**Product**
A desk lamp with a six-axis motorised arm and a head that holds a ring light and a camera. It sees what its user is doing, aims its light and answers with movement, colour and sound.

**Who and why**
- People who read, draw and make video calls at one desk and are tired of readjusting a lamp.
- We are a specialist lamp maker and sell through dealers, who also do the repairs.

**Use**
- Shine straight down 250 mm in front of the base's middle, with 150 mm free under the head.
- 500 lx at 400 mm, in warm or cool white.
- A quarter turn within 2 s.
- Hold any pose for hours; 200 moves a day for five years, indoors.

**Limits**
- Base within a 230 mm circle, cord and plug not counted.
- At most 5.5 kg.

**Safety**
- Stands in any pose on a 10° slope, and during normal moves on a level desk.
- When power fails the arm stays up, yet a hand can push it aside.
- A stop that needs no software.
- Nothing that hands touch above 60 °C in a 30 °C room.

**Must fit**
- Adapter: 12 V, 120 W, 5.5 x 2.5 mm barrel plug.
- Vision computer: 65 x 30 mm, holes 58 x 23 mm, 40-pin header, with radio.
- USB camera: 30 mm square board, M12 lens.

**Service**
- Dealers change the base's electronics and the light with ordinary hand tools.

**Volume and cost**
- 1,000 a year.
- Works cost up to €800, for a shop price near €2,400.

**Our means**
- Own assembly, painting, sheet metal work and a machine shop. Regular suppliers for castings, mouldings, extrusions, spun and stamped parts, printed parts, plating, electronics, cut foam and drives made to order.

# The design

**What the stretched arm asks**

The worst load is the arm's own weight, held straight out. I allow 0.31 kg for the lower link, 0.07 for the elbow, 0.24 for the upper link, 0.13 for the wrist and 0.22 for the head. With 188 mm from shoulder to elbow, 39 mm across a doubled elbow and 180 mm to the nod axis, their levers give 0.28 kg m, or 2.8 N m at the shoulder. The same sum gives about 1.3 N m at the lower elbow, 1.0 at the upper and 0.2 at the nod.

Those lengths follow from the page. With the lower link leaning 25°, the elbow at 35°, the upper link level and the head straight down, the light hangs 250 mm in front of the base's middle. Its rim is then 127 + 170 + 32 - 4 - 133 = 192 mm above the desk.

**Spending six axes**

Turn, shoulder, nod and a roll of the head are clear. That leaves two. One elbow and a sideways swing of the head would do, but turn and nod already aim the light. I prefer two parallel elbow axes in a pair of plates. They fold by 85° and 75°, share the cables' bend between them, and let both 33 mm wide links lie in one plane. The frames' round ends stay 17 mm apart, and the arm is 56 mm wide over its plates.

**Keeping it on its feet**

The feet carry out to 105 mm from the middle. Without ballast the base would weigh about 0.9 kg. With the arm straight back that leaves 2.0 N m against 2.8, and the lamp falls. A 200 mm base with a 185 mm steel plate would carry that arm, but it tips backwards at 3.75 N m, and a hand that pushes the upright arm back asks 4.45 even of a shoulder that yields at 3.6. So a steel plate 207 mm across and 12 mm thick lies in a 222 mm base. Its 371 cm³ weigh 2.9 kg and bring the base to about 3.8 kg.

The turning axis stands 32 mm behind the middle, since the lamp mostly works forwards. There 3.1 N m is left. Backwards it is 3.8 kg on 105 mm plus 1.47 kg on 73 mm, less the arm's 2.8 N m: 2.2 N m. A window in the ballast's rear shifts some weight forward. The controller limits the shoulder to 120°/s², which takes about 0.23 N m. The elbows and the nod add to that when they move with it, so it slows all pitch joints together where they would ask more than 1.0 N m of the base.

**Motors in a slim link**

Balance springs are the classic answer, but the 25 mm high gear cases and the idler bearings fill the link's width. Strain-wave gears would be stiff and free of play, but several of them would eat the €800. So the drives are servos with spur gears. For shoulder to nod they are made to order, with steel gears, in cases 20 or 15 mm wide. Shoulder and elbow motors lie along the link behind the gears.

At 60 % efficiency the shoulder gives 7 mN m x 900 = 3.8 N m against 2.8. It is rated 3.5 and peaks at 6. The elbows give 1.9 and 1.7 N m, rated 1.8 and 1.5. The nod is rated 0.4.

A worm gear would hold without current, but a hand could not push it aside. Instead a spring-applied brake of 4 mN m sits on each of these four motors. Through the gears it holds 3.6, 2.8, 2.5 and 1.0 N m, more than the weight at every axis. Turn and roll carry no weight on a level desk and need no brake.

At each pitch joint the servo's output bearings locate the axis. On the other side a 5 x 10 x 4 mm bearing floats by 0.2 mm each way, so the two sides cannot fight. The shoulder's horn has three M2.5 screws and a 2.45 mm pin on a 6 mm radius. At 6 N m the pin alone would see 1,000 N, or 212 MPa in shear.

**A turret with a hole through it**

A servo under the turret would block the cables. I sink it into the ballast beside the axis and add a 1:1 steel pair of 40 teeth, module 1. The spindle keeps a 16 mm bore. Two bearings of 25 mm bore stand 25 mm apart, so the arm's moment loads each with 112 N. Reaching 90°/s in half a second takes about 0.11 kg m² x 3.1 rad/s² = 0.34 N m, against 1.3 rated. A pin in a groove stops the turn at 154°, just past the working 150°, to guard the cables.

**Light round the eye**

The camera sits in the middle of the ring, so light and view share an axis. A dark tube keeps stray light off the lens. Warm, cool and colour LEDs share one board, with 16.4 mm between it and the diffuser for mixing. The light's supply is at most 15 W. The heat goes through a silicone pad into a 3 mm aluminium plate and cup, then to the shade and collar.

The head turns on two 20 x 27 x 4 mm bearings. Its micro servo floats on rubber grommets and only supplies torque.

**Processes for a thousand**

Four different link halves and several plates would need a die each if cast. At this volume and cost I mill them from 6061, with pocket corners that a cutter can follow. Turret, spindle, flange and collar are turned. Base shell and shade are spun from 5052, which needs only a former; the shell's chamfer is turned crisp afterwards.

The link covers are moulded in PC-ABS, with 0.7° of draft and posts for hidden screws. An aluminium shell shuts in the radio, so the antenna lies behind a PC window in the rear wall.

**Cables and current**

Three cables climb the spindle: the shoulder's lead, a chain from servo to servo, and the head cable. Each has slack in the turret. At shoulder, elbow and wrist those that go on share a 7 mm sleeve, tied where it enters a link. The servos peak at 7.7 A and everything at 9.5 A, or 114 W. The latching stop button's contact lies in the servo supply itself; pressing it closes the brakes.

**Building and mending**

The boards, speaker and turret servo go onto the ballast. The bearing housing is lowered on over two dowels, with the gears meshing in sight. Cables, shell, bottom cover and turret follow. The arm is built lying on its idler side with the links open: cables go in first, then servos, then the second halves and plates. The finished head goes on with three screws.

For service, four screws free the bottom cover and four more the ballast with its boards. The head's three screws are reached through holes in the neck flange.

**Against the brief**

- Page: met, 192 mm free at 250 mm.
- 500 lx: to be tested; I estimate 540 lx from either white.
- Quarter turn: met, 1.5 s.
- Holding a pose: met, on the brakes, provided the shoulder's new clutch, below, holds as well.
- Five years, 365,000 moves: to be tested. The head cable is the doubt, as it bends on about three diameters at the elbow and 3.5 at the nod. That is tighter than makers usually allow for moving cable, so I must widen the loops or find a cable made for such bends.
- Base: met, 228 mm over the stop button.
- Mass: not shown yet. The pieces add up to about 5.3 kg. That leaves 0.2 for the cables, the clutch and the finger guard, whose weights have still to be added.
- 10° slope: met, with about 1.7 N m left in the worst pose.
- Normal moves: to be tested. The shoulder's acceleration leaves about 2.0 N m, but the elbows and the nod take more when they move with it. As the controller holds all pitch joints together to 1.0 N m, 1.2 is left. A stop in mid-swing, with brake and gear friction, may rock the base: they can reach 6 N m, and it tips backwards at 5.0. The clutch, below, must cap that.
- Power failure: the arm stays up. Pushing it back with one hand: missed. With the arm upright the shoulder yields at 3.6 N m plus the gears' friction. At their 60 % that can come to 3.6 N m / 0.6 = 6 N m, or 11 N at the rim, but the base tips backwards at 5.0 N m / 0.667 m = 7.5 N, so the other hand must hold it. A slip clutch between gears and horn must yield at 3.6 N m. That asks 3.6 N m x 667 / 540 = 4.45 N m of the base, which has 0.5 to spare. A 200 mm base stands only 3.75, and 11 mm more all round without the heavier plate would add just 4.6 kg x 9.81 m/s² x 0.011 m = 0.50 N m. The clutch costs the shoulder's 6 N m peak. It would also slip at the 2.8 + 1.0 = 3.8 N m that moves may now ask, so the controller's 1.0 N m must drop below 0.8. Its build has to be worked out with the drives' supplier. An arm that leans out can be swung aside on the turn instead, which has no brake. To be tested are the turn's drag, what the gears bear, and whether the clutch fits the full gear case and, once worn, still carries the arm's 2.8 N m.
- Stop without software: met.
- 60 °C: to be worked out, then tested. At 30 K over the room and 10 W/m²K, the shade's outside of 0.021 m² sheds about 6 W of the light's 15. If collar, vents and the light given off don't account for the rest, the head needs more cooling surface.
- Adapter, computer and camera: met, with only 0.5 A to spare.
- Service: to be tried, as the cables' slack decides how far the ballast drops before they are unplugged. The light is changed as a whole head, since rim and bezel are glued in over the LEDs. An arm servo means opening a link, which is no quick dealer's job.
- 1,000 a year: the processes suit it.
- €800: not costed.

Two weak spots remain. The gap between lower link and turret closes as the arm leans forward. I blunt the cover's ends, and past 45° the controller gives no downward torque. The arm's weight alone can still press with some 135 N on a 20 mm lever, and that limit is software. Keeping fingers out is missed: a folding guard must close this gap at every lean. How it folds and where it is fixed have to be worked out, and its drag on the shoulder has to be tested. The turret's gears have 0.1 mm of play at 20 mm radius, which is 2.7 mm at the stretched head. If the light is seen to swing, a sprung split gear must take that up.

I have yet to put the clutch and the finger guard into the model that follows. Both hold up its release.

design.py (build123d, millimetres) builds the pieces and their assembly, and ends with product, the parts list, where each made piece names the folder of its shop programs. Part 1 of 3:

FILE: design.py
"""Robotic desk lamp: a weighted base, a six-axis servo arm, and a head with ring light and camera."""
import functools
import math

from build123d import *


# ---------------------------------------------------------------- axes
# The lamp faces -y. Angles lean forward from upright.
TURRET_Y, SHOULDER_Z = 32, 127
LOWER_L, LOWER_ANGLE = 188, -36.5
ELBOW_L, ELBOW_ANGLE = 39, 46
UPPER_L, UPPER_ANGLE, WRIST_OFFSET = 180, 49, 4.5
HEAD_ANGLE = 114

# ---------------------------------------------------------------- screws and fits
PITCH = {2: 0.4, 2.5: 0.45, 3: 0.5, 4: 0.7}
CLEARANCE = {2: 2.4, 2.5: 2.9, 3: 3.4, 4: 4.5}
SINK = {2: 4.5, 2.5: 5.6, 3: 6.7, 4: 9}  # heads to ISO 10642
HEAD_BORE = {2: 4.2, 2.5: 5}  # heads to ISO 4762, with no less play than their shanks
TAPPING_D, TAPPING_PILOT, TAPPING_CLEARANCE = 2.2, 1.7, 2.5
DRILL_ANGLE = 140
FIT = 0.05  # play of a pilot in its recess
PRESS, IDLER_PRESS = 0.02, 0.01  # interference of the large and the small bearings in their N7 seats, each against a shoulder
SLIDE = 0.01  # play of an inner ring on its shaft
PIN_PRESS, PLUG_GRIP = 0.02, 0.04
LEAD_IN = 0.3

# ---------------------------------------------------------------- base
BASE_R, BASE_H, SHELL_T, SHELL_EDGE_Z = 111, 48, 2.5, 2
CHAMFER_W, CHAMFER_H, CHAMFER_SKIM = 9, 10, 0.7
KEY_D, KEY_Y, KEY_XS = 6, -70, (-21, 0, 21)
MIC_D, MIC_AT = 1.5, [(-31, -64), (31, -64)]
MIC_SEAL, MIC_WINDOW = (9.6, 10.6, 5), (4.4, 5.4)  # squeezed by a third between board and shell
SOCKET_Z, SOCKET_HOLE = 28, 8.2  # panel socket for a 5.5 x 2.5 barrel plug
SWITCH_Z, SWITCH_THREAD, SWITCH_HOLE, SWITCH_L, SWITCH_BUTTON = 26, 16, 16.2, 26, (14, 6)  # stop button for a 16 mm panel hole, on the far side
SOCKET_NUT, SWITCH_NUT = (8, 11, 2), (SWITCH_THREAD, 19, 2.5)  # thread, flats and thickness
RADIO_ANGLE, RADIO_Z, RADIO_SLOT, RADIO_T, RADIO_FLANGE = 50, 26, (60, 14), 1.5, 3  # the antenna's window in the rear wall
ANTENNA = (40, 8, 0.3)
FOOT_T, FOOT_RADII, FOOT_ARC = 1.5, (95, 106), 76
BOTTOM_T, BOTTOM_R, BOTTOM_RIM_H, BOTTOM_SCREW_R = 2, 108.2, 4, 84.5
BALLAST_R, BALLAST_T, BALLAST_FLOOR = 103.5, 12, 2
BALLAST_WINDOW = (72, 60, 19, 16)  # radius, middle, swing and width; it shifts the weight forward, against the turret's offset
BALLAST_Z = FOOT_T + BOTTOM_T
DECK_Z = BALLAST_Z + BALLAST_T
HARNESS_WAY = (-12, 48, 20)  # middle, length and width of the ballast's cable slot
CLIP_X, CLIP_BORE, CLIP_W, CLIP_T, CLIP_REACH = -42, 6, 7, 1, 8  # the clip that grips the arm's three cables
FIXTURE_D, FIXTURE_AT = 8.5, [(-64, -40), (64, -40)]  # hold the ballast on the mill
SPEAKER_ANGLE, SPEAKER_R, SPEAKER_SIZE, SPEAKER_EARS, SPEAKER_CONE = 120, 94, (16, 50, 24), 58, (38, 20)
GRILLE_Z, GRILLE_SLOTS, GRILLE_PITCH, GRILLE_SLOT = DECK_Z + 10, (3, 5), (12, 4), (10, 2)

# ---------------------------------------------------------------- turret and its drive
TURRET_Z, TURRET_TOP, TURRET_R, TURRET_TOP_R = BASE_H + 0.5, 111, 31, 25
TURRET_ROOM_R, TURRET_ROOM_TOP, TURRET_WEB, TURRET_BORE_R, TURRET_SCREW_R = 23, 77, 4, 14.5, 11.5
TURRET_LIP = 3  # radius of the mouth over which the cables slide
SLEW_BEARING, SLEW_ZS = (25, 37, 7), (42.5, 67.5)  # two of 6805; the lower inner ring slides on the spindle, so that the wave washer preloads both
CHASSIS_R, CHASSIS_T, TOWER_R, TOWER_BORE_R = 36, 4, 22, 17
CHASSIS_TOP = BASE_H - SHELL_T
CHASSIS_Z, TOWER_TOP = CHASSIS_TOP - CHASSIS_T, SLEW_ZS[1] + SLEW_BEARING[2]
PILLAR_R, SHELL_SCREW_R = 30, 27
DOWEL, DOWEL_R, DOWEL_ANGLES, DOWEL_PLAY = (4, 40), 32, (115, 295), 0.03  # they set the gears' centres and the keys over their board
STOP_ANGLE, STOP_PIN, STOP_SWING, STOP_GROOVE = 67.5, (4, 10), 154, (4.5, 3.5)
PILLAR = (4, 7, CHASSIS_Z - DECK_Z, 10)  # thread, flats, length and depth of thread
SPINDLE_Z, SPINDLE_TOP, SPINDLE_BORE, SPINDLE_END_D, SPINDLE_HEAD_D, SPINDLE_SHOULDER_D = 21.5, 84, 16, 20, 30, 28
SPINDLE_RELIEF, SPINDLE_FLAT = (29, 31, 18.4), (31.5, 37, 0.8)  # from, to, and diameter or depth
MODULE, TEETH, BACKLASH, GEAR_Z, GEAR_W = 1, 40, 0.05, 36, 5
GEAR_HUB_D, GEAR_HUB_Z, GEAR_SET_Z, GEAR_DISH = 30, 29, 33, (18, 2)
TOOTH_LEAD, TIMING_DOT = 0.8, (2, 15.5, 0.3)  # the dot (diameter, radius, depth) and the set screw face away from each other at zero
WAVE_T, LOCKNUT = 0.5, (32, 6)  # KM4 on M20 x 1
GEAR_TOP = SLEW_ZS[0] - WAVE_T
PINION_AT = (MODULE * TEETH, TURRET_Y)

# ---------------------------------------------------------------- servos, with the tail along x and the output along z
SERVO_H, HORN_Z, SERVO_SHAFT, SERVO_PLAY, SERVO_CORNER = 25, 31.5, (6.4, 8), 0.1, 3
SERVO_COLLAR = (9, 2)  # behind the servo's own output bearing, which locates the axis
LARGE = dict(half=10, tail=28, screws=(14, 7), horn=17, circle=6)
SLIM = dict(half=7.5, tail=27, screws=(11.5, 4.3), horn=13, circle=4.5)
TAIL_SCREW_X, SOCKET_ZS, BUS_PLUG, BUS_PLUG_IN = 24, (3, 9), (7, 7.5, 4), 4.5
# The cases of J2 to J4 hold only gears, encoder and driver: the motor stands out of the tail in a can, with a brake on its end.
# J5 has its motor inside, and only the brake in the can. can: its length, and how far it lies off the middle
CAN_D, CAN_Z, BRAKE_L, LONG_MOTOR, SHORT_MOTOR = 12, 18.5, 12, 34, 22
TURRET_SERVO = dict(LARGE, can=None, sockets=(19.5,))
SHOULDER_SERVO = dict(LARGE, can=(LONG_MOTOR + BRAKE_L, -1.4), sockets=SOCKET_ZS)
LOWER_ELBOW_SERVO = dict(LARGE, can=(SHORT_MOTOR + BRAKE_L, 0), sockets=SOCKET_ZS)
UPPER_ELBOW_SERVO = dict(SLIM, can=(SHORT_MOTOR + BRAKE_L, 0), sockets=SOCKET_ZS)
NOD_SERVO = dict(SLIM, can=(BRAKE_L, 0), sockets=SOCKET_ZS)
SHOULDER_SCREWS, ELBOW_SCREWS, SLIM_SCREWS = (90, 210, 330), (0, 90, 180, 270), (0, 120, 240)
SHOULDER_M = 2.5  # the other horns take M2
DRIVE_PIN = (2.5, 2.5, 30)  # diameter, length and angle of the pin on the shoulder's horn
IDLER_BEARING, IDLER_LIP_D, IDLER_SHOULDER_D, IDLER_FLOAT = (5, 10, 4), 8.6, 6.4, 0.2  # MR105, the floating bearing of each pitch axis
E_CLIP, IDLER_NOSE = (3.2, 7, 0.6), 2  # DIN 6799: groove, outside and thickness; the stub's end stands into the servo's case

# ---------------------------------------------------------------- plates, with the inner face at z = 0
PLATE_IN, PLATE_T, PLATE_EDGE, PILOT_DEPTH, HORN_SEAT = 19, 9, 1, 1, 4
SHOULDER_SPAN, SHOULDER_RADII, SHOULDER_WAIST_R, SHOULDER_DISHES = 31, (12, 11.2), 25, (19, 17.5)
ELBOW_RADII, ELBOW_WAIST_R, ELBOW_DISHES = (11.5, 9), 47, (19, 15)
CHEEK_T, CHEEK_R, CHEEK_HALF, CHEEK_L, CHEEK_BLEND, CHEEK_EDGE = 6, 12.8, 7.5, 47.7, 18, 2
CHEEK_SCREWS, CHEEK_DISH, CHEEK_SEAT, CHEEK_DOT = (27, 39), 10, 2.2, (19, 2, 1)  # the dot: place, diameter and depth
PRY_HOLE = (1.6, 5, 2.8)  # diameter, depth and height of the hole through which a pin lifts the cap
CAP_D, CAP_T, CAP_BOWL_R, CAP_BOWL_DEPTH, CAP_SEAM = 20, 3, 20, 2.2, 0.4
PLATE_PLAY = 0.2

# ---------------------------------------------------------------- links: x along, y forward, z across
# Outlines are corners (x, y) or (x, y, radius); flare is (x, how far the front cover's skirt stands out there, radius).
# bevel is the stretch where the skirts lie close, so that the frame's front edges make way for the cover's inside radius.
LINK_HALF, LINK_EDGE, RECESS_Z, ROOM_Z, SERVO_FLOOR_Z = 16.5, 1, 15, 13.5, 11.5  # the last two are inside
COVER_T, COVER_EDGE, COVER_PLAY, COVER_DRAFT, BACK_T, BACK_EDGE = 1.5, 2.2, 0.2, 0.7, 2, 1.5
POST_D, POST_L, CUP_D, CUP_BORE, CUP_FLOOR, NOTCH_W, NOTCH_Z = 4.8, 9, 7.8, 5.2, 1.5, 8.2, 4.1
COVER_NOSE = 1  # radius on the front cover's ends
COVER_FILLET, POST_FILLET = 0.7, 0.4  # radii inside the front cover
GATE_RELIEF = (4, 0.7)  # radius of the scallop in the idler half that takes the front cover's gate mark, and its depth under the skirt's edge
WAY_Z = NOTCH_W / 2  # the cables come in on the idler's side of the seam, beside the motors
CURB = 1.5  # what a relief leaves of a servo's pocket
LOWER = dict(
    start=[(-12.5, 12.5, 12.5), (-12.5, -12.5, 12.5)],
    back=[(22, -12.5, 30), (50, -6.2, 60), (104, -6.2, 150), (158, -12.5, 60)],
    end=[(LOWER_L + 12.5, -12.5, 12.5), (LOWER_L + 12.5, 12.5, 12.5)],
    front=[(30, 12.5), (50, 9.5, 120), (120, 8, 70), (141, 12.5)],
    skirt=[(12, 25.5), (22, 2.5, 9), (46, -1.3, 80), (123, -3.6, 60), (150, 1.5, 6), (143, 25)],
    flare=[(10, 1.2), (46, 0, 100), (123, 0, 60), (155, 1.4)],
    hollow=(19, 144.5), back_cover=(28, 172), accents=[(30, 52), (120, 142)],
    room=[(24, -8, 3), (33, -8, 20), (50, -4.7, 60), (104, -4.7, 150), (140, -8.3, 20), (164, -8.3, 3), (164, 9.5, 3), (134, 9.5, 20),
          (120, 6.6, 20), (114.5, 6.6, 3), (111.5, 2, 3), (104.5, 2, 3), (101, 6.9, 3), (95, 7, 3), (91.5, 2.3, 3), (84.5, 2.3, 3), (81, 7.5, 3),
          (50, 8, 20), (24, 8, 3)],
    ties=[(88, 5.4), (108, 5.1)], posts=(79, 117), ways=[(33, 52), (134, 156)], bevel=(25, 140), gate=117,
    reliefs=[], servos=[(SHOULDER_SERVO, (0, 0), 0), (LOWER_ELBOW_SERVO, (LOWER_L, 0), 180)])
UPPER = dict(
    start=[(-9.5, 9.5, 9.5), (-9.5, -9.5, 9.5)],
    back=[(2, -9.5), (140, -9.5)],
    end=[(UPPER_L + 14, -9.5, 14), (UPPER_L + 14, 18.5, 14)],
    front=[(8, 9.5), (88, 7.8, 8), (112, 18.5, 8), (150, 18.5)],
    skirt=[(35, 23), (17, -5, 4), (81, -6, 6), (107.5, 5.7, 6), (136.5, 5.7, 5), (148, 29)],
    flare=[(10, 0), (85, 0, 10), (108, 1.2, 10), (155, 1.2)],
    hollow=None, back_cover=(4, 136), accents=[(80.5, 115)],
    room=[(23, -6.5, 3), (32, -6.5, 10), (40, -8, 10), (158, -8, 3), (158, 17, 3), (137, 17, 3), (133, 10, 3), (125, 10, 3),
          (121.5, 17, 3), (112.3, 17, 6), (88.3, 6.3, 8), (84, 6.4, 3), (80, 0.6, 3), (72, 0.6, 3), (68, 6.7, 3), (23, 7, 3)],
    reliefs=[[(150, -8, 3), (UPPER_L + 12.5, -8, 12.5), (UPPER_L + 12.5, 17, 12.5), (150, 17, 3)]],  # lightens the wrist's end
    ties=[(76, 3.8), (129, 13.5)], posts=(67, 116), ways=[(33, 52), (123, 143)], bevel=(25, 100), gate=77,
    servos=[(UPPER_ELBOW_SERVO, (0, 0), 0), (NOD_SERVO, (UPPER_L, WRIST_OFFSET), 180)])

# ---------------------------------------------------------------- wrist and head: z along the beam from the nod axis, y up
NECK_Z, NECK_TOP, NECK_HALF, NECK_CORNER = 21, 48, 11.5, 2
NECK_POCKET, NECK_FLOOR, NECK_RELIEF, NECK_NOTCH = (30.4, 12.8, 3), 23.5, (23.6, 0.5), (-9.5, 4, 8)
NECK_ROOM = (24, 20, 3)  # lightens the neck
NECK_SCREWS = [(x, y) for x in (-16.5, 16.5) for y in (-9, 9)]
MICRO_SIZE, MICRO_NOSE, MICRO_SCREWS, MICRO_HORN, MICRO_CIRCLE = (20.5, 12, 20), 6, [(-2, 0), (11, 0)], 11, 3.6
GROMMET = (4, 6, 1)  # hole, flange and its thickness; the roll servo floats on two, so that its horn alone centres it
ROLL_BEARING, ROLL_LIP_D, ROLL_ZS, ROLL_BOSS_R = (20, 27, 4), 25, (49, 54), 15  # two of 6704, one on each side of a lip
SHAFT_HEAD_D, SHAFT_TOP, SHAFT_WELL, COLLAR_SCREW_R = 22, 59.3, (12, 51.5), 8  # the well: diameter and floor
HEAD_STOP, HEAD_STOP_R, HEAD_STOP_ANGLE, HEAD_STOP_Z, HEAD_STOP_SWING = (3, 6), 30.2, 250, 51.5, 94
FLANGE_R, FLANGE_TOP, FLANGE_RIM, FLANGE_FLAT_R = 38.2, 53, 2, 27
FLANGE_GROOVES = [(HEAD_STOP_R, HEAD_STOP_ANGLE - 180, 70, 2), (25.3, 270, 145, 3.5)]  # radius, middle, swing and depth; they lighten its front
FLANGE_GROOVE_W, HEAD_STOP_DEPTH = 6.5, 2
LOOP_R, LOOP_HOLE, LOOP_KEYHOLE, ACCESS_D = 21, 9, (17, 5), 6  # the keyhole passes the head cable's plug
SLEEVE_D, BUSH_COLLAR, BUSH_PANEL, BUSH_BARB, BUSH_ROOM = 7, (11, 1.2), 2, 0.4, 10.5  # the snap bush takes the end of the wrist's sleeve
BUSH_THROAT = (4.8, 1.5)  # bore and start; there the sleeve is wrapped tight round the head cable alone, and both are squeezed
TIE_BAND, TIE_HEAD = (1.1, 2.5), (4.5, 3.5, 4)
COLLAR_R, COLLAR_Z, COLLAR_TOP, COLLAR_FLOOR, COLLAR_ROOM_R = 37.8, 53.4, 58, 55.4, 26  # the last two are inside
HAT_RADII, HAT_TOP, HAT_HOLE = (15.5, 17), 61.5, 10  # the collar's hub, over the flange's boss
VENTS, VENT_W, VENT_SHORT_R = 36, 3, 35.5
LOOP_SWING, LOOP_SLOT_W = 98, 7
HEAD_SCREW_R, HEAD_SCREWS, SHADE_SCREWS, SHADE_HEAD_ROOM = 30, (40, 140, 270), (90, 220, 320), 4.5
SHADE_R, MOUTH_R, MOUTH_Z, SHADE_T, SHADE_BEND, SHADE_HOLE = 36.5, 52.5, 133, 0.7, 1.6, 50
MOUTH_BREAK = 0.2  # on both edges of the shade's cut rim
RIBS, RIB_H, RIM_T, GLUE_GAP = 108, 0.45, 1.05, 0.15
RIM_LIP = (44.8, 1.2)  # radius and height of the plain ring at the root of the ribs
FACE_Z, DIFFUSER_T, DIFFUSER_RADII = 112, 1.5, (16.5, 45.9)  # the bezel centres it; the gap round it takes the rim's gate mark
SINK_Z, SINK_TOP, SINK_PLATE, SINK_PLATE_R, SINK_R, SINK_BORE_R = COLLAR_TOP + SHADE_T, 92, 3, 37.5, 33, 25.8
SINK_FOOT, SINK_WALL_R, SINK_RIM = 4.7, 27, (31, 1.5)  # the plate thins outside its screws
LENS_HOLE, LED_LEAD, LED_PLUG_HOLE, PAD_T = 15, (0, 21.5, 6), 8, 0.5
LED_RADII, LED_SCREW_R, LED_SCREWS = (17, 37.5), 28.5, (15, 135, 255)
REFLECTOR_R, REFLECTOR_T = 35.8, 1.3
BEZEL_R, BEZEL_T, BEZEL_TUBE_R, BEZEL_FILLET, LENS_OPENING = 18, 1.4, 16.3, 0.4, (8, 10)
SINK_SPIGOT, CAMERA_SCREW_R, CAMERA_SCREWS = (30, 2), 11.5, (45, 225)
WINDOW_D, WINDOW_T, SHIELD = 14, 1, (9, 16, 2)
CAMERA_SIDE, CAMERA_T, LENS_TOP = 30, 4.6, 109.7  # M12 lens on a square board

# ---------------------------------------------------------------- boards
BOARD_T = 1.6
MAIN_AT, MAIN_SIZE, MAIN_POST = (0, -43), (100, 54), 6
COMPUTER_AT, COMPUTER_SIZE, COMPUTER_POST, HEADER_Y = (-17, -11.5), (65, 30), 11, -11.5  # Zero format, holes 58 x 23
COMPUTER_USB, COMPUTER_AERIAL = (5, 7.5, 5.5, 2.6), (22, 11)  # place and size of its USB socket, and place of its U.FL socket
COMPUTER_HOLES = [(COMPUTER_AT[0] + x, COMPUTER_AT[1] + y) for x in (-29, 29) for y in (-11.5, 11.5)]
MAIN_HOLES = [(46, -23), (46, 23), (-46, 23)]
MAIN_SOCKETS = dict(head=-33.5, arm=-18, shoulder=-5, turret=7, stop=21.5, inlet=35.5)  # along the rear edge
SOCKET_PEG = (3, 4.6)  # hole for a Micro-Fit socket's peg, and how far it lies from the edge
KEY_SOCKET_AT, SPEAKER_SOCKET_AT = (50, -4), (-50, 11)
KEYS_AT, KEYS_SIZE, KEYS_POST, KEYS_HOLES = (0, -67), (74, 30), 25, [(-31, -10.5), (31, -10.5)]
KEY_STRIP, KEY_PAD_D, KEYS_SOCKET_X = (52, 11, 1.2), 7, 22
KEY_CONTACT, KEY_GAP = (3.2, 6.5), 1.2  # conductive foam hangs from each key onto its pad; the studs end above the board's parts
HEAD_BOARD_R, HEAD_BOARD_CUT, HEAD_POST, HEAD_POST_R, HEAD_POSTS = 24, 17, 15, 20.5, (0, 180, 270)
HEAD_SOCKETS = dict(cable=(-3.25, -3), ring=7, camera=-7)  # the last two along the straight edge
HEAD_CORES, USB_CORES = "LIGHT LIGHT GND GND TO_HEAD FROM_HEAD", "SHIELD USB_GND USB_P USB_N VBUS"  # the head cable's cores from pin 1 on; both boards take them from here
MAIN_Z, KEYS_Z = DECK_Z + MAIN_POST, DECK_Z + KEYS_POST
LED_Z, HEAD_BOARD_Z = SINK_TOP + PAD_T, SINK_TOP - SINK_PLATE - HEAD_POST

UP, DOWN = (Align.CENTER, Align.CENTER, Align.MIN), (Align.CENTER, Align.CENTER, Align.MAX)
FLIP = Rot(180, 0, 0)


# ================================================================ shared sketches and features
def polar(r, angles, about=(0, 0)):
    return [(about[0] + r * math.cos(math.radians(a)), about[1] + r * math.sin(math.radians(a))) for a in angles]


def moved_by(points, by):
    return [(p[0] + by[0], p[1] + by[1], *p[2:]) for p in points]


def level(z):
    return Plane.XY.offset(z)


def slope(degrees):
    return math.tan(math.radians(degrees))


def point_depth(d):
    """Height of a drill's cone."""
    return d / 2 / slope(DRILL_ANGLE / 2)


def outline(corners, plane=Plane.XY):
    """A closed sketch through the corners, each rounded by its own radius."""
    turns = []
    for before, corner, after in zip(corners[-1:] + corners[:-1], corners, corners[1:] + corners[:1]):
        at, radius = Vector(corner[:2]), corner[2] if len(corner) > 2 else 0
        back, on = (Vector(before[:2]) - at).normalized(), (Vector(after[:2]) - at).normalized()
        half = math.radians(back.get_angle(on)) / 2
        reach = radius / math.tan(half)
        middle = at + (back + on).normalized() * (radius / math.sin(half) - radius) if radius else None
        turns.append((at + back * reach, middle, at + on * reach))
    with BuildSketch(plane) as sketch:
        with BuildLine():
            for (start, middle, end), following in zip(turns, turns[1:] + turns[:1]):
                if middle is not None:
                    ThreePointArc(start, middle, end)
                if (following[0] - end).length > 1e-6:
                    Line(end, following[0])
        make_face()
    return sketch.sketch


def section(corners):
    """Half the section of a round piece, as (radius, z)."""
    return outline(corners, Plane.XZ)


def arc_slot(radius, middle, swing, width, z):
    with BuildSketch(level(z)) as sketch:
        SlotArc(Edge.make_circle(radius, start_angle=middle - swing, end_angle=middle + swing), width)
    return sketch.sketch


def thread_depths(d, length):
    """Depths to which a blind hole is tapped and drilled for a screw that enters by that length."""
    return length + 1.5 * PITCH[d], length + 3.5 * PITCH[d]


@functools.cache
def tapped(d, length):
    """A blind tapped hole, down from z = 0."""
    (thread, deep), core = thread_depths(d, length), d - PITCH[d]
    with BuildPart() as hole:
        revolve(section([(0, 0), (d / 2, 0), (d / 2, -thread), (core / 2, -thread), (core / 2, -deep), (0, -deep - point_depth(core))]))
    return hole.part


@functools.cache
def drilled(d, depth):
    """A blind hole, down from z = 0."""
    with BuildPart() as hole:
        revolve(section([(0, 0), (d / 2, 0), (d / 2, -depth), (0, -depth - point_depth(d))]))
    return hole.part


@functools.cache
def countersunk(d, depth):
    """A countersunk clearance hole, down from z = 0."""
    r, head = CLEARANCE[d] / 2, SINK[d] / 2
    with BuildPart() as hole:
        revolve(section([(0, 0), (head, 0), (r, r - head), (r, -depth), (0, -depth)]))
    return hole.part


@functools.cache
def dish(d):
    """The shallow cone in a plate's boss, down from z = 0."""
    with BuildPart() as cone:
        Cone(0, d / 2, point_depth(d), align=DOWN)
    return cone.part


def gear_teeth(z):
    """An involute wheel of 20 degrees, with a tooth on the x axis."""
    pitch_r = MODULE * TEETH / 2
    base, root, tip = pitch_r * math.cos(math.radians(20)), pitch_r - 1.25 * MODULE, pitch_r + MODULE
    involute = lambda r: math.tan(roll := math.acos(min(base / r, 1))) - roll
    half = lambda r: math.degrees((math.pi * MODULE / 2 - BACKLASH) / (2 * pitch_r) + involute(pitch_r) - involute(r))
    with BuildSketch(level(z)) as sketch:
        with BuildLine():
            for a in (360 * k / TEETH for k in range(TEETH)):
                rise, fall = ([polar(r, [a + way * half(r)])[0] for r in (root, pitch_r, tip)] for way in (-1, 1))
                ThreePointArc(*rise)
                Line(rise[2], fall[2])
                ThreePointArc(*fall[::-1])
                Line(fall[0], polar(root, [a + 360 / TEETH - half(root)])[0])
        make_face()
    return sketch.sketch


# ================================================================ base
PILLARS = polar(PILLAR_R, range(45, 360, 90))
SHELL_SCREWS = polar(SHELL_SCREW_R, range(0, 360, 90))
STOP_AT = polar(SHELL_SCREW_R, [STOP_ANGLE])[0]
TURRET_SCREWS = polar(TURRET_SCREW_R, range(45, 360, 90))
DOWELS = polar(DOWEL_R, DOWEL_ANGLES)
BOTTOM_SCREWS = polar(BOTTOM_SCREW_R, range(0, 360, 90))
SPEAKER_AT = polar(SPEAKER_R, [SPEAKER_ANGLE])[0]
SPEAKER_SCREWS = polar(SPEAKER_EARS / 2, (SPEAKER_ANGLE - 90, SPEAKER_ANGLE + 90), SPEAKER_AT)
MAIN_POSTS = moved_by(MAIN_HOLES + COMPUTER_HOLES, MAIN_AT)
KEYS_POSTS = moved_by(KEYS_HOLES, KEYS_AT)
PINION_SERVO_SCREWS = moved_by([(x, y * LARGE["screws"][1]) for x in (LARGE["screws"][0], TAIL_SCREW_X) for y in (-1, 1)], PINION_AT)
ON_TURRET_AXIS = (0, TURRET_Y)
CLIP_SCREW = (CLIP_X, TURRET_Y + CLIP_REACH)
BALLAST_SCREWS, BALLAST_DOWELS = moved_by(PILLARS, ON_TURRET_AXIS), moved_by(DOWELS, ON_TURRET_AXIS)
BALLAST_TAPS = MAIN_POSTS + KEYS_POSTS + SPEAKER_SCREWS + BOTTOM_SCREWS + [CLIP_SCREW]


def shell_line(inset):
    """The spun shell's section at that depth under its outer face. The slope has stock for a turned chamfer."""
    angle = math.atan2(CHAMFER_H, CHAMFER_W)
    proud, bend = CHAMFER_SKIM - inset, 2 * SHELL_T - inset
    top = BASE_R - CHAMFER_W + (proud + inset * math.cos(angle)) / math.sin(angle)
    side = BASE_H - CHAMFER_H + (proud + inset * math.sin(angle)) / math.cos(angle)
    return [(0, BASE_H - inset), (top, BASE_H - inset, bend), (BASE_R - inset, side, bend), (BASE_R - inset, SHELL_EDGE_Z)]


def on_wall(angle, z):
    """The plane that touches the shell's wall there, looking outward."""
    return Plane(Rot(0, 0, angle) * Pos(BASE_R, 0, z) * Plane.YZ.location)


def make_base_shell():
    with BuildPart() as shell:
        revolve(section(shell_line(0) + shell_line(SHELL_T)[::-1]))
        revolve(section([(BASE_R - 2 * CHAMFER_W, BASE_H + CHAMFER_H), (BASE_R + CHAMFER_W, BASE_H + CHAMFER_H), (BASE_R + CHAMFER_W, BASE_H - 2 * CHAMFER_H)]), mode=Mode.SUBTRACT)
        with BuildSketch(level(BASE_H)):
            with Locations(ON_TURRET_AXIS):
                Circle(TOWER_R + PLATE_PLAY)
                with Locations(STOP_AT):
                    Circle(CLEARANCE[STOP_PIN[0]] / 2)
            with Locations([(x, KEY_Y) for x in KEY_XS]):
                Circle(KEY_D / 2)
            with Locations(MIC_AT):
                Circle(MIC_D / 2)
        extrude(amount=-SHELL_T, mode=Mode.SUBTRACT)
        with Locations(level(BASE_H)), Locations(moved_by(SHELL_SCREWS, ON_TURRET_AXIS)):
            add(countersunk(3, SHELL_T), mode=Mode.SUBTRACT)
        for wall, d in ((on_wall(90, SOCKET_Z), SOCKET_HOLE), (on_wall(0, SWITCH_Z), SWITCH_HOLE)):
            with Locations(wall):
                Cylinder(d / 2, 4 * SHELL_T, mode=Mode.SUBTRACT)
        with BuildSketch(on_wall(SPEAKER_ANGLE, GRILLE_Z)):
            with GridLocations(*GRILLE_PITCH, *GRILLE_SLOTS):
                SlotOverall(*GRILLE_SLOT)
        extrude(amount=-2 * SHELL_T, mode=Mode.SUBTRACT)
        with BuildSketch(on_wall(RADIO_ANGLE, RADIO_Z)):
            SlotOverall(*RADIO_SLOT)
        extrude(amount=-4 * SHELL_T, mode=Mode.SUBTRACT)
    return shell.part


def wall_layer(outer, inner):
    """The shell's wall between two depths, with its outer face at z = 0 and the base's axis along x."""
    with BuildPart() as layer:
        with BuildSketch(Plane.YZ):
            with Locations((0, -BASE_R)):
                Circle(BASE_R - outer)
                Circle(BASE_R - inner, mode=Mode.SUBTRACT)
        extrude(amount=RADIO_SLOT[1], both=True)
    return layer.part


def radio_pad(grow, outer, inner):
    """That layer of the wall over the radio's slot, grown all round, with draft."""
    with BuildPart() as pad:
        with BuildSketch():
            SlotOverall(*(v + 2 * grow for v in RADIO_SLOT), rotation=90)
        extrude(amount=-RADIO_SLOT[1], taper=-COVER_DRAFT)
        add(wall_layer(outer, inner), mode=Mode.INTERSECT)
    return pad.part


def make_radio_window():
    """A pane flush with the shell, on a flange that is stuck to its inside; the antenna lies in its hollow."""
    with BuildPart() as window:
        add(radio_pad(-COVER_PLAY, 0, SHELL_T + RADIO_T))
        add(radio_pad(RADIO_FLANGE, SHELL_T, SHELL_T + RADIO_T))
        add(radio_pad(-COVER_PLAY - RADIO_T, RADIO_T, 2 * SHELL_T), mode=Mode.SUBTRACT)
    return window.part


def servo_corners(size, play=0):
    half, tail = size["half"] + play, size["tail"] + play
    return [(-half, half, half), (-half, -half, half), (tail, -half, SERVO_CORNER), (tail, half, SERVO_CORNER)]


def ballast_blank():
    with BuildSketch() as sketch:
        Circle(BALLAST_R)
        with Locations((HARNESS_WAY[0], TURRET_Y)):
            SlotOverall(*HARNESS_WAY[1:], mode=Mode.SUBTRACT)
        add(arc_slot(*BALLAST_WINDOW, 0), mode=Mode.SUBTRACT)
        with Locations(FIXTURE_AT):
            Circle(FIXTURE_D / 2, mode=Mode.SUBTRACT)
    return sketch.sketch


def ballast_pocket():
    return outline(moved_by([(x, y, max(r, 4)) for x, y, r in servo_corners(dict(LARGE, tail=LARGE["tail"] + 1), FIT)], PINION_AT), level(BALLAST_FLOOR))


def make_ballast():
    """With boards, speaker and turret servo on it, it comes out downward when its four screws are undone."""
    with BuildPart() as plate:
        extrude(ballast_blank(), BALLAST_T)
        extrude(ballast_pocket(), BALLAST_T, dir=(0, 0, 1), mode=Mode.SUBTRACT)
        with Locations(BALLAST_TAPS):
            Cylinder(2.5 / 2, BALLAST_T, align=UP, mode=Mode.SUBTRACT)
        with Locations(BALLAST_DOWELS):
            Cylinder((DOWEL[0] - PIN_PRESS) / 2, BALLAST_T, align=UP, mode=Mode.SUBTRACT)
        with Locations(BALLAST_SCREWS):
            add(countersunk(4, BALLAST_T), rotation=(180, 0, 0), mode=Mode.SUBTRACT)
        with Locations(PINION_SERVO_SCREWS):
            add(countersunk(2, BALLAST_FLOOR), rotation=(180, 0, 0), mode=Mode.SUBTRACT)
    return plate.part


def make_bottom_cover():
    """A disc whose rim centres the shell."""
    top, lean = BOTTOM_T + BOTTOM_RIM_H, BOTTOM_RIM_H * slope(1.5)
    with BuildPart() as cover:
        revolve(section([(0, 0), (BOTTOM_R - 2 * lean, 0, 1), (BOTTOM_R, top), (BOTTOM_R - BOTTOM_T + lean, top), (BOTTOM_R - BOTTOM_T, BOTTOM_T, 0.5), (0, BOTTOM_T)]))
        with Locations(BOTTOM_SCREWS):
            add(countersunk(2.5, BOTTOM_T), rotation=(180, 0, 0), mode=Mode.SUBTRACT)
    return cover.part


def make_foot():
    with BuildPart() as foot:
        extrude(arc_slot(sum(FOOT_RADII) / 2, 0, FOOT_ARC / 2, FOOT_RADII[1] - FOOT_RADII[0], 0), FOOT_T, dir=(0, 0, 1))
    return foot.part


def make_key_strip():
    """Three hollow studs on a carrier: a touch key on each side, and between them the light sensor's window."""
    length, width, thick = KEY_STRIP
    reach = CHASSIS_TOP - thick - (KEYS_Z + BOARD_T) - KEY_GAP
    with BuildPart() as strip:
        with BuildSketch():
            SlotOverall(length, width)
        extrude(amount=-thick)
        with Locations([(x, 0) for x in KEY_XS]):
            Cylinder(KEY_D / 2 - 0.1, SHELL_T, align=UP)
            Cylinder(KEY_D / 2 - 0.1, thick + reach, align=DOWN)
        with Locations([(x, 0, SHELL_T - thick) for x in KEY_XS]):
            Cone(KEY_D / 2 - thick, KEY_D / 2 - thick - 0.1, SHELL_T + reach, align=DOWN, mode=Mode.SUBTRACT)
    return strip.part


def make_microphone_seal():
    with BuildPart() as seal:
        with BuildSketch():
            RectangleRounded(*MIC_SEAL[:2], 3)
            RectangleRounded(*MIC_WINDOW, 0.5, mode=Mode.SUBTRACT)
        extrude(amount=MIC_SEAL[2])
    return seal.part


# ================================================================ turret
def chassis_section():
    seat, width = (SLEW_BEARING[1] - PRESS) / 2, SLEW_BEARING[2]
    return dict(
        outside=[(TOWER_R - 0.5, TOWER_TOP), (TOWER_R, TOWER_TOP - 0.5), (TOWER_R, CHASSIS_TOP), (CHASSIS_R, CHASSIS_TOP), (CHASSIS_R, CHASSIS_Z)],
        lower_seat=[(seat + LEAD_IN, CHASSIS_Z), (seat, CHASSIS_Z + LEAD_IN), (seat, SLEW_ZS[0] + width), (TOWER_BORE_R, SLEW_ZS[0] + width)],
        upper_seat=[(TOWER_BORE_R, SLEW_ZS[1]), (seat, SLEW_ZS[1]), (seat, TOWER_TOP - LEAD_IN), (seat + LEAD_IN, TOWER_TOP)])


def make_chassis():
    with BuildPart() as chassis:
        revolve(section(sum(chassis_section().values(), [])))
        with Locations(level(CHASSIS_TOP)):
            with Locations(PILLARS):
                add(countersunk(4, CHASSIS_T), mode=Mode.SUBTRACT)
            with Locations(SHELL_SCREWS):
                Hole(3 / 2, CHASSIS_T)
            with Locations(STOP_AT):
                Hole((STOP_PIN[0] - PIN_PRESS) / 2, CHASSIS_T)
            with Locations(DOWELS):
                Hole((DOWEL[0] + DOWEL_PLAY) / 2, CHASSIS_T)
    return chassis.part


def spindle_section():
    """The outside, from the threaded end to the head."""
    end, journal, head = (SPINDLE_END_D - 0.02) / 2, (SLEW_BEARING[0] - SLIDE) / 2, (SPINDLE_HEAD_D - FIT) / 2
    thread, shoulder = SPINDLE_END_D / 2, SPINDLE_SHOULDER_D / 2
    return [(thread - 0.8, SPINDLE_Z), (thread, SPINDLE_Z + 0.8), (thread, SPINDLE_RELIEF[0]), (end, SPINDLE_RELIEF[1]), (end, GEAR_TOP),
            (journal - LEAD_IN, GEAR_TOP), (journal, GEAR_TOP + LEAD_IN), (journal, TOWER_TOP), (shoulder, TOWER_TOP), (shoulder, TOWER_TOP + 1),
            (head, TOWER_TOP + 1), (head, SPINDLE_TOP - 0.5), (head - 0.5, SPINDLE_TOP)]


def make_spindle():
    bore = SPINDLE_BORE / 2
    with BuildPart() as spindle:
        revolve(section(spindle_section() + [(bore + 0.5, SPINDLE_TOP), (bore, SPINDLE_TOP - 0.5), (bore, SPINDLE_Z + 0.5), (bore + 0.5, SPINDLE_Z)]))
        start, end, root = SPINDLE_RELIEF
        revolve(section([(root / 2, start), (SPINDLE_END_D, start), (SPINDLE_END_D, end), (root / 2, end)]), mode=Mode.SUBTRACT)
        start, end, depth = SPINDLE_FLAT
        with Locations((-SPINDLE_END_D / 2, 0, start)):
            Box(2 * depth, SPINDLE_END_D, end - start, align=UP, mode=Mode.SUBTRACT)
        with Locations(level(SPINDLE_TOP)), Locations(TURRET_SCREWS):
            add(tapped(3, 4), mode=Mode.SUBTRACT)
    return spindle.part


def tooth_lead(z, way):
    """The bevel that leads the teeth into mesh, on their end face at z; they lie that way from it."""
    tip = MODULE * (TEETH + 2) / 2
    with BuildPart() as bevel:
        revolve(section([(tip - TOOTH_LEAD, z), (tip + TOOTH_LEAD, z), (tip + TOOTH_LEAD, z + way * 2 * TOOTH_LEAD)]))
    return bevel.part


def make_spindle_gear():
    with BuildPart() as gear:
        extrude(gear_teeth(GEAR_Z), GEAR_W, dir=(0, 0, 1))
        add(tooth_lead(GEAR_Z, 1), mode=Mode.SUBTRACT)
        with Locations((0, 0, GEAR_HUB_Z)):
            Cylinder(GEAR_HUB_D / 2, GEAR_Z - GEAR_HUB_Z, align=UP)
            Cylinder(SPINDLE_SHOULDER_D / 2, GEAR_TOP - GEAR_HUB_Z, align=UP)
        Hole(SPINDLE_END_D / 2)
        chamfer([e for e in gear.edges().filter_by(GeomType.CIRCLE) if e.is_closed and abs(e.radius - SPINDLE_END_D / 2) < 0.01], LEAD_IN)
        with Locations((0, 0, GEAR_SET_Z)):
            Cylinder(3 / 2, GEAR_HUB_D, rotation=(0, -90, 0), align=UP, mode=Mode.SUBTRACT)
    return gear.part


def make_servo_gear():
    with BuildPart() as gear:
        extrude(gear_teeth(0), GEAR_W, dir=(0, 0, 1))
        add(tooth_lead(GEAR_W, -1), mode=Mode.SUBTRACT)
        with Locations((TIMING_DOT[1], 0, GEAR_W)):
            add(drilled(*TIMING_DOT[::2]), mode=Mode.SUBTRACT)
        Cylinder(LARGE["horn"] / 2, PILOT_DEPTH, align=UP, mode=Mode.SUBTRACT)
        with Locations((0, 0, GEAR_W)):
            Cylinder(GEAR_DISH[0] / 2, GEAR_DISH[1], align=DOWN, mode=Mode.SUBTRACT)
        with Locations(polar(LARGE["circle"], ELBOW_SCREWS)):
            Hole(CLEARANCE[2] / 2)
    return gear.part


def turret_section():
    seat, web_top, bore = SPINDLE_HEAD_D / 2, SPINDLE_TOP + TURRET_WEB, SPINDLE_BORE / 2
    return dict(
        outside=[(TURRET_TOP_R - 0.5, TURRET_TOP), (TURRET_TOP_R, TURRET_TOP - 0.5), (TURRET_R, TURRET_Z)],
        below=[(TURRET_ROOM_R, TURRET_Z), (TURRET_ROOM_R, TURRET_ROOM_TOP), (seat + 0.5, TURRET_ROOM_TOP), (seat, TURRET_ROOM_TOP + 0.5), (seat, SPINDLE_TOP), (bore, SPINDLE_TOP)],
        above=[(bore, web_top), (TURRET_BORE_R, web_top), (TURRET_BORE_R, TURRET_TOP, TURRET_LIP)])


def stop_groove():
    """The groove's ends meet the stop pin a little past the turret's range."""
    return arc_slot(SHELL_SCREW_R, STOP_ANGLE, STOP_SWING - 0.5, STOP_GROOVE[0], TURRET_Z)


def link_place(origin, angle):
    """A link's frame: x along it, y forward, z along the joint's axis."""
    return Plane(origin, x_dir=(0, -math.sin(math.radians(angle)), math.cos(math.radians(angle))), z_dir=(1, 0, 0)).location


NEAR, FAR = FLIP * Pos(0, 0, PLATE_IN), Pos(0, 0, PLATE_IN)  # the driven plate and the idler's plate, in a link's frame
PLATE_SEATS = [link_place((0, 0, SHOULDER_Z), 0) * side for side in (NEAR, FAR)]
SHOULDER_FOOT_SCREWS = polar(LARGE["circle"], SHOULDER_SCREWS, (-SHOULDER_SPAN, 0))


def make_turret():
    with BuildPart() as turret:
        revolve(section(sum(turret_section().values(), [])))
        extrude(stop_groove(), STOP_GROOVE[1], dir=(0, 0, 1), mode=Mode.SUBTRACT)
        with Locations(level(SPINDLE_TOP)), Locations(TURRET_SCREWS):
            Cylinder(CLEARANCE[3] / 2, TURRET_WEB, align=UP, mode=Mode.SUBTRACT)
        for seat in PLATE_SEATS:
            extrude(seat * shoulder_outline(PLATE_PLAY), TURRET_R, dir=Plane(seat).z_dir, mode=Mode.SUBTRACT)
            with Locations(seat), Locations(SHOULDER_FOOT_SCREWS):
                Cylinder(SHOULDER_M / 2, PLATE_IN - TURRET_SCREW_R, align=DOWN, mode=Mode.SUBTRACT)
    return turret.part


# ================================================================ plates and idlers
def dog_bone(span, radii, waist):
    """Two bosses, at x = 0 and x = span, joined by hollow arcs."""
    first, second = radii
    x = ((first + waist) ** 2 - (second + waist) ** 2 + span ** 2) / (2 * span)
    centre, far, way = Vector(x, math.sqrt((first + waist) ** 2 - x * x)), Vector(span, 0), math.copysign(1, span)
    a, b = centre * (first / (first + waist)), far + (centre - far) * (second / (second + waist))
    with BuildSketch() as sketch:
        with BuildLine():
            ThreePointArc((a.X, -a.Y), (-way * first, 0), a)
            ThreePointArc((b.X, -b.Y), (span + way * second, 0), b)
            for side in (1, -1):
                ThreePointArc((a.X, side * a.Y), (x, side * (centre.Y - waist)), (b.X, side * b.Y))
        make_face()
    return sketch.sketch


def shoulder_outline(play=0):
    return dog_bone(-SHOULDER_SPAN, [r + play for r in SHOULDER_RADII], SHOULDER_WAIST_R - play)


def elbow_outline():
    return dog_bone(ELBOW_L, ELBOW_RADII, ELBOW_WAIST_R)


# Each boss: x, the dish's diameter, the pilot for horn or hub, and the screws.
SHOULDER_BOSSES = [(0, SHOULDER_DISHES[0], LARGE["horn"], polar(LARGE["circle"], SHOULDER_SCREWS)), (-SHOULDER_SPAN, SHOULDER_DISHES[1], None, SHOULDER_FOOT_SCREWS)]
ELBOW_BOSSES = [(0, ELBOW_DISHES[0], LARGE["horn"], polar(LARGE["circle"], ELBOW_SCREWS)), (ELBOW_L, ELBOW_DISHES[1], SLIM["horn"], polar(SLIM["circle"], SLIM_SCREWS, (ELBOW_L, 0)))]
WRIST_SCREWS = polar(SLIM["circle"], SLIM_SCREWS)
SHOULDER_PINS = polar(LARGE["circle"], DRIVE_PIN[2:])


def joint_plate(shape, bosses, screw, pins=()):
    with BuildPart() as plate:
        extrude(shape, PLATE_T, dir=(0, 0, 1))
        fillet(plate.edges().group_by(Axis.Z)[-1], PLATE_EDGE)
        for x, dish_d, pilot, screws in bosses:
            with Locations((x, 0, PLATE_T)):
                add(dish(dish_d), mode=Mode.SUBTRACT)
            with Locations(level(PLATE_T)), Locations(screws):
                CounterBoreHole(CLEARANCE[screw] / 2, HEAD_BORE[screw] / 2, PLATE_T - HORN_SEAT)
            if pilot:
                with Locations((x, 0)):
                    Cylinder(pilot / 2, PILOT_DEPTH, align=UP, mode=Mode.SUBTRACT)
        for x, y in pins:
            with Locations((x, y, PILOT_DEPTH)):
                add(drilled(DRIVE_PIN[0], DRIVE_PIN[1] + 0.5), rotation=(180, 0, 0), mode=Mode.SUBTRACT)
    return plate.part


def make_shoulder_plate():
    return joint_plate(shoulder_outline(), SHOULDER_BOSSES, SHOULDER_M, SHOULDER_PINS)


def make_elbow_plate():
    return joint_plate(elbow_outline(), ELBOW_BOSSES, 2)


def cheek_outline():
    with BuildSketch() as sketch:
        Circle(CHEEK_R)
        Rectangle(CHEEK_L, 2 * CHEEK_HALF, align=(Align.MIN, Align.CENTER))
        fillet(sketch.vertices().filter_by_position(Axis.X, 1, CHEEK_R - 1), CHEEK_BLEND)
        fillet(sketch.vertices().group_by(Axis.X)[-1], CHEEK_EDGE + 1)
    return sketch.sketch


def make_wrist_cheek():
    with BuildPart() as cheek:
        extrude(cheek_outline(), CHEEK_T)
        chamfer(cheek.edges().group_by(Axis.Z)[-1], CHEEK_EDGE)
        Cylinder(SLIM["horn"] / 2, PILOT_DEPTH, align=UP, mode=Mode.SUBTRACT)
        with Locations(level(CHEEK_T)):
            Cylinder(CAP_D / 2, CAP_T, align=DOWN, mode=Mode.SUBTRACT)
            Cone(CAP_D / 2, CAP_D / 2 + CAP_SEAM, CAP_SEAM, align=DOWN, mode=Mode.SUBTRACT)
            with Locations((CHEEK_DOT[0], 0)):
                add(drilled(*CHEEK_DOT[1:]), mode=Mode.SUBTRACT)
            with Locations((CHEEK_SCREWS[0], 0)):
                add(dish(CHEEK_DISH), mode=Mode.SUBTRACT)
            with Locations([(x, 0) for x in CHEEK_SCREWS]):
                CounterBoreHole(CLEARANCE[2.5] / 2, HEAD_BORE[2.5] / 2, CHEEK_T - CHEEK_SEAT)
        with Locations(level(CHEEK_T - CAP_T)), Locations(WRIST_SCREWS):
            add(countersunk(2, CHEEK_T), mode=Mode.SUBTRACT)
        with Locations((-CHEEK_R, 0, PRY_HOLE[2])):
            Cylinder(PRY_HOLE[0] / 2, PRY_HOLE[1], rotation=(0, 90, 0), align=UP, mode=Mode.SUBTRACT)
    return cheek.part


def make_wrist_cap():
    r = (CAP_D - FIT) / 2
    with BuildPart() as cap:
        revolve(section([(0, 0), (r - LEAD_IN, 0), (r, LEAD_IN), (r, CAP_T), (0, CAP_T)]))
        with Locations((0, 0, CAP_T - CAP_BOWL_DEPTH)):
            Sphere(CAP_BOWL_R, align=UP, mode=Mode.SUBTRACT)
    return cap.part


CLIP_GROOVE = (SERVO_FLOOR_Z - IDLER_FLOAT - PLATE_IN, E_CLIP[2] + FIT)  # its edge toward the bearing, and its width


def hub_section(size):
    """An idler hub's outside from its stub to its face, in the frame of its plate."""
    stub, r = (IDLER_BEARING[0] - SLIDE) / 2, (size["horn"] - FIT) / 2
    tip, flange = SERVO_FLOOR_Z - IDLER_NOSE - PLATE_IN, LINK_HALF + 0.3 - PLATE_IN
    shoulder = tip + IDLER_NOSE + IDLER_BEARING[2] + IDLER_FLOAT
    return [(stub - LEAD_IN, tip), (stub, tip + LEAD_IN), (stub, shoulder), (IDLER_SHOULDER_D / 2, shoulder), (IDLER_SHOULDER_D / 2, flange),
            (r, flange), (r, PILOT_DEPTH - LEAD_IN), (r - LEAD_IN, PILOT_DEPTH)]

def idler_hub(size, angles, screw=2):
    """A clip keeps it in its bearing. It turns free of the servo, so its holes are turned to meet the idler plate's."""
    corners = hub_section(size)
    with BuildPart() as hub:
        revolve(section([(0, corners[0][1]), *corners, (0, PILOT_DEPTH)]))
        with Locations(level(CLIP_GROOVE[0] - CLIP_GROOVE[1])):
            add(flat_ring(E_CLIP[0], E_CLIP[1], CLIP_GROOVE[1]), mode=Mode.SUBTRACT)
        with Locations(level(PILOT_DEPTH)), Locations(polar(size["circle"], angles)):
            Hole(screw / 2, PILOT_DEPTH - corners[4][1])
    return hub.part


def make_shoulder_hub():
    return idler_hub(LARGE, SHOULDER_SCREWS, SHOULDER_M)


def make_elbow_hub():
    return idler_hub(LARGE, ELBOW_SCREWS)


def make_slim_hub():
    return idler_hub(SLIM, SLIM_SCREWS)


def flat_ring(inner_d, outer_d, thick):
    with BuildPart() as ring:
        with BuildSketch():
            Circle(outer_d / 2)
            Circle(inner_d / 2, mode=Mode.SUBTRACT)
        extrude(amount=thick)
    return ring.part


# ================================================================ links
FAR_OFF = 40  # beyond any face of a link


def height(line, x):
    """y of a line of corners at x; its end stretches run on."""
    a, b = next(((a, b) for a, b in zip(line, line[1:]) if x <= b[0]), line[-2:])
    return a[1] + (b[1] - a[1]) * (x - a[0]) / (b[0] - a[0])


def run_on(line, start, end, lift=0):
    """That line from start to end, moved forward by lift."""
    return moved_by([(start, height(line, start)), *(c for c in line[1:-1] if start < c[0] < end), (end, height(line, end))], (0, lift))


def frame_outline(link):
    return outline(link["start"] + link["back"] + link["end"] + link["front"][::-1])


def band(start, end):
    return outline([(start, -FAR_OFF), (end, -FAR_OFF), (end, FAR_OFF), (start, FAR_OFF)])


def recess_outline(link, side):
    """Where the front cover's skirt, its gate mark and the accents lie in the frame's side."""
    corners = list(link["skirt"])
    edge, box = corners[1:-1], outline(corners).bounding_box()
    for tip, corner, x in ((0, 1, box.min.X), (-1, -2, box.max.X)):  # an end that leans in is opened, so that the cover slides on
        if abs(corners[tip][0] - x) > 0.01:
            corners[tip], corners[corner] = (x, corners[tip][1]), (x, height(edge, x), corners[corner][2])
    with BuildSketch() as sketch:
        add(outline(corners))
        offset(amount=COVER_PLAY)
        for start, end in link["accents"]:
            add(band(start - 0.1, end + 0.1))
        if side > 0:
            radius, depth = GATE_RELIEF
            with Locations((link["gate"], height(edge, link["gate"]) - depth + radius)):
                Circle(radius)
    return sketch.sketch


def servo_seats(link):
    return [(size, Pos(*at) * Rot(0, 0, turn)) for size, at, turn in link["servos"]]


def servo_screws(link):
    return [tuple((seat * Pos(size["screws"][0], y * size["screws"][1])).position)[:2] for size, seat in servo_seats(link) for y in (-1, 1)]


def notches(link, side):
    """Gaps in the seam, as (x from, x to, y from, y to, depth): for the covers' posts, and for the cables in the idler half's back wall."""
    posts = [(x - NOTCH_W / 2, x + NOTCH_W / 2, -FAR_OFF, FAR_OFF, NOTCH_Z) for x in link["posts"]]
    return posts + [(*way, -FAR_OFF, -1, NOTCH_W) for way in link["ways"] if side > 0]


def bevel_zone(link, run_out=0):
    start, end = link["bevel"][0] + run_out, link["bevel"][1] - run_out
    return outline([(start, 0), (end, 0), (end, FAR_OFF), (start, FAR_OFF)])


def front_bevel(link, side):
    """What the recess's front edge gives up for the radius inside the cover."""
    with BuildPart() as kept:
        extrude(frame_outline(link), RECESS_Z, dir=(0, 0, side))
        chamfer(kept.edges().group_by(Axis.Z)[-1 if side > 0 else 0], COVER_FILLET)
    with BuildPart() as bevel:
        extrude(bevel_zone(link), RECESS_Z, dir=(0, 0, side))
        add(kept.part, mode=Mode.SUBTRACT)
    return bevel.part


def frame_half(link, side):
    """One half of a link's frame, from the seam at z = 0. Side -1 holds the motors and passes the horns; side 1 seats the servos and the idler bearings."""
    way, outer = (0, 0, side), Plane((0, 0, side * LINK_HALF))
    sunk, floor = ((0, 0, 0), SERVO_FLOOR_Z) if side > 0 else ((180, 0, 0), ROOM_Z)
    with BuildPart() as half:
        extrude(frame_outline(link), LINK_HALF, dir=way)
        fillet(half.edges().group_by(Axis.Z)[-1 if side > 0 else 0], LINK_EDGE)
        extrude(Pos(0, 0, side * RECESS_Z) * recess_outline(link, side), LINK_HALF, dir=way, mode=Mode.SUBTRACT)
        add(front_bevel(link, side), mode=Mode.SUBTRACT)
        extrude(outline(link["room"]), ROOM_Z, dir=way, mode=Mode.SUBTRACT)
        for relief in link["reliefs"]:
            extrude(outline(relief), floor - CURB, dir=way, mode=Mode.SUBTRACT)
        for x0, x1, y0, y1, depth in notches(link, side):
            extrude(outline([(x0, y0), (x1, y0), (x1, y1), (x0, y1)]), depth, dir=way, mode=Mode.SUBTRACT)
        for size, seat in servo_seats(link):
            extrude(seat * outline(servo_corners(size, SERVO_PLAY)), floor, dir=way, mode=Mode.SUBTRACT)
            with Locations(seat):
                if side > 0:
                    Hole(IDLER_LIP_D / 2)
                    Cylinder((IDLER_BEARING[1] - IDLER_PRESS) / 2, SERVO_FLOOR_Z + IDLER_BEARING[2], align=UP, mode=Mode.SUBTRACT)
                    with Locations((0, 0, SERVO_FLOOR_Z)):
                        Cone(IDLER_BEARING[1] / 2 + LEAD_IN, IDLER_BEARING[1] / 2 - LEAD_IN, 2 * LEAD_IN, align=UP, mode=Mode.SUBTRACT)
                else:
                    Hole(size["horn"] / 2 + 0.3)
        with Locations(outer), Locations(servo_screws(link)):
            add(countersunk(2, LINK_HALF), rotation=sunk, mode=Mode.SUBTRACT)
        with Locations(link["ties"]):
            if side > 0:
                add(tapped(2.5, 5), rotation=(180, 0, 0), mode=Mode.SUBTRACT)
            else:
                with Locations((0, 0, -RECESS_Z)):
                    add(countersunk(2.5, RECESS_Z), rotation=sunk, mode=Mode.SUBTRACT)
    return half.part


def make_lower_drive_half():
    return frame_half(LOWER, -1)


def make_lower_idler_half():
    return frame_half(LOWER, 1)


def make_upper_drive_half():
    return frame_half(UPPER, -1)


def make_upper_idler_half():
    return frame_half(UPPER, 1)


def behind(line):
    """All that lies behind a line of corners, right across the link."""
    with BuildPart() as region:
        extrude(outline([*line, (line[-1][0], -FAR_OFF), (line[0][0], -FAR_OFF)]), FAR_OFF, both=True)
    return region.part


def drafted_bar(link, half):
    """A bar along the link, half wide each way at the frame's front and more where the skirts flare, that widens toward the back."""
    top = max(c[1] for c in link["front"]) + 2 * COVER_T
    side = moved_by(link["flare"], (0, half - 2 * COVER_T * slope(COVER_DRAFT)))
    with BuildPart() as bar:
        extrude(outline([*side, *((x, -z, *r) for x, z, *r in side[::-1])], along_y(0, top)), FAR_OFF, dir=(0, -1, 0), taper=-COVER_DRAFT)
    return bar.part


def cover_side(link):
    """The front cover seen from the side, its ends blunted."""
    face = run_on(link["front"], 5, 160, COVER_T)
    with BuildSketch() as side:
        add(outline(link["skirt"]))
        add(outline([*face, (face[-1][0], -FAR_OFF), (face[0][0], -FAR_OFF)]), mode=Mode.INTERSECT)
        on_face = side.vertices().filter_by(lambda v: abs(v.Y - height(face, v.X)) < 0.01).sort_by(Axis.X)
        fillet([on_face[0], on_face[-1]], COVER_NOSE)
    return side.sketch


def rounded_bar(link, line, half, radius):
    """The drafted bar behind that line, rounded along both its front edges."""
    with BuildPart() as bar:
        add(behind(line))
        add(drafted_bar(link, half), mode=Mode.INTERSECT)
        fillet([e for e in bar.edges() if e.bounding_box().size.Z < COVER_EDGE and e.bounding_box().min.Y > 0], radius)
    return bar.part


def cover_block(link):
    """The front cover's outer shape, solid."""
    with BuildPart() as block:
        add(rounded_bar(link, run_on(link["front"], 5, 160, COVER_T), LINK_HALF, COVER_EDGE))
        extrude(cover_side(link), FAR_OFF, both=True, mode=Mode.INTERSECT)
    return block.part


def post_end(link, x):
    return height(link["front"], x) - POST_L


def along_y(x, y):
    """A plane across the link's depth, looking forward."""
    return Plane((x, y, 0), x_dir=(1, 0, 0), z_dir=(0, 1, 0))


def cover_room(link):
    """The inside of the front cover. Where its ends rise off the frame, a wall closes each."""
    first, *rest = run_on(link["front"], *(link["hollow"] or (5, 160)))
    lines = [[first, *rest]]
    if link["hollow"]:
        (start, y0), (end, y1) = moved_by([link["front"][0], link["front"][-1]], (0, 0.1))
        lines = [[(*first, COVER_NOSE), *rest], [(0, y0), (start - 2, y0)], [(end + 2, y1), (LOWER_L, y1)]]
    with BuildPart() as room:
        for line in lines:
            add(rounded_bar(link, line, RECESS_Z + 0.05, COVER_FILLET))
    return room.part


def front_cover(link):
    """A channel over the frame's front, with two posts for the back cover's screws."""
    lean = POST_L * slope(COVER_DRAFT)
    with BuildPart() as cover:
        add(cover_block(link))
        add(cover_room(link), mode=Mode.SUBTRACT)
        for x in link["posts"]:
            with Locations(along_y(x, post_end(link, x))):
                Cone(POST_D / 2 - lean, POST_D / 2, POST_L + 0.5, align=UP)
                fillet(cover.edges(Select.NEW).filter_by(lambda e: e.center().Y > post_end(link, x) + POST_L / 2), POST_FILLET)
                Cone((TAPPING_PILOT + lean) / 2, (TAPPING_PILOT - lean) / 2, POST_L + POST_FILLET, align=UP, mode=Mode.SUBTRACT)
    return cover.part


def make_lower_front_cover():
    return front_cover(LOWER)


def make_upper_front_cover():
    return front_cover(UPPER)


def back_line(link):
    return link["start"][-1:] + link["back"] + link["end"][:1]


def back_strip(link):
    """The back cover before its cups and slots."""
    start, end = link["back_cover"]
    with BuildPart() as strip:
        add(behind(run_on(back_line(link), 0, end + 5)))
        add(behind(run_on(back_line(link), 0, end + 5, -BACK_T)), mode=Mode.SUBTRACT)
        extrude(band(start, end), LINK_HALF, both=True, mode=Mode.INTERSECT)
        long_edges = [e for e in strip.edges() if e.bounding_box().size.Z < 0.1 and e.bounding_box().size.X > 0.1]
        fillet([e for e in long_edges if e.center().Y < height(back_line(link), e.center().X) - BACK_T / 2], BACK_EDGE)
    return strip.part
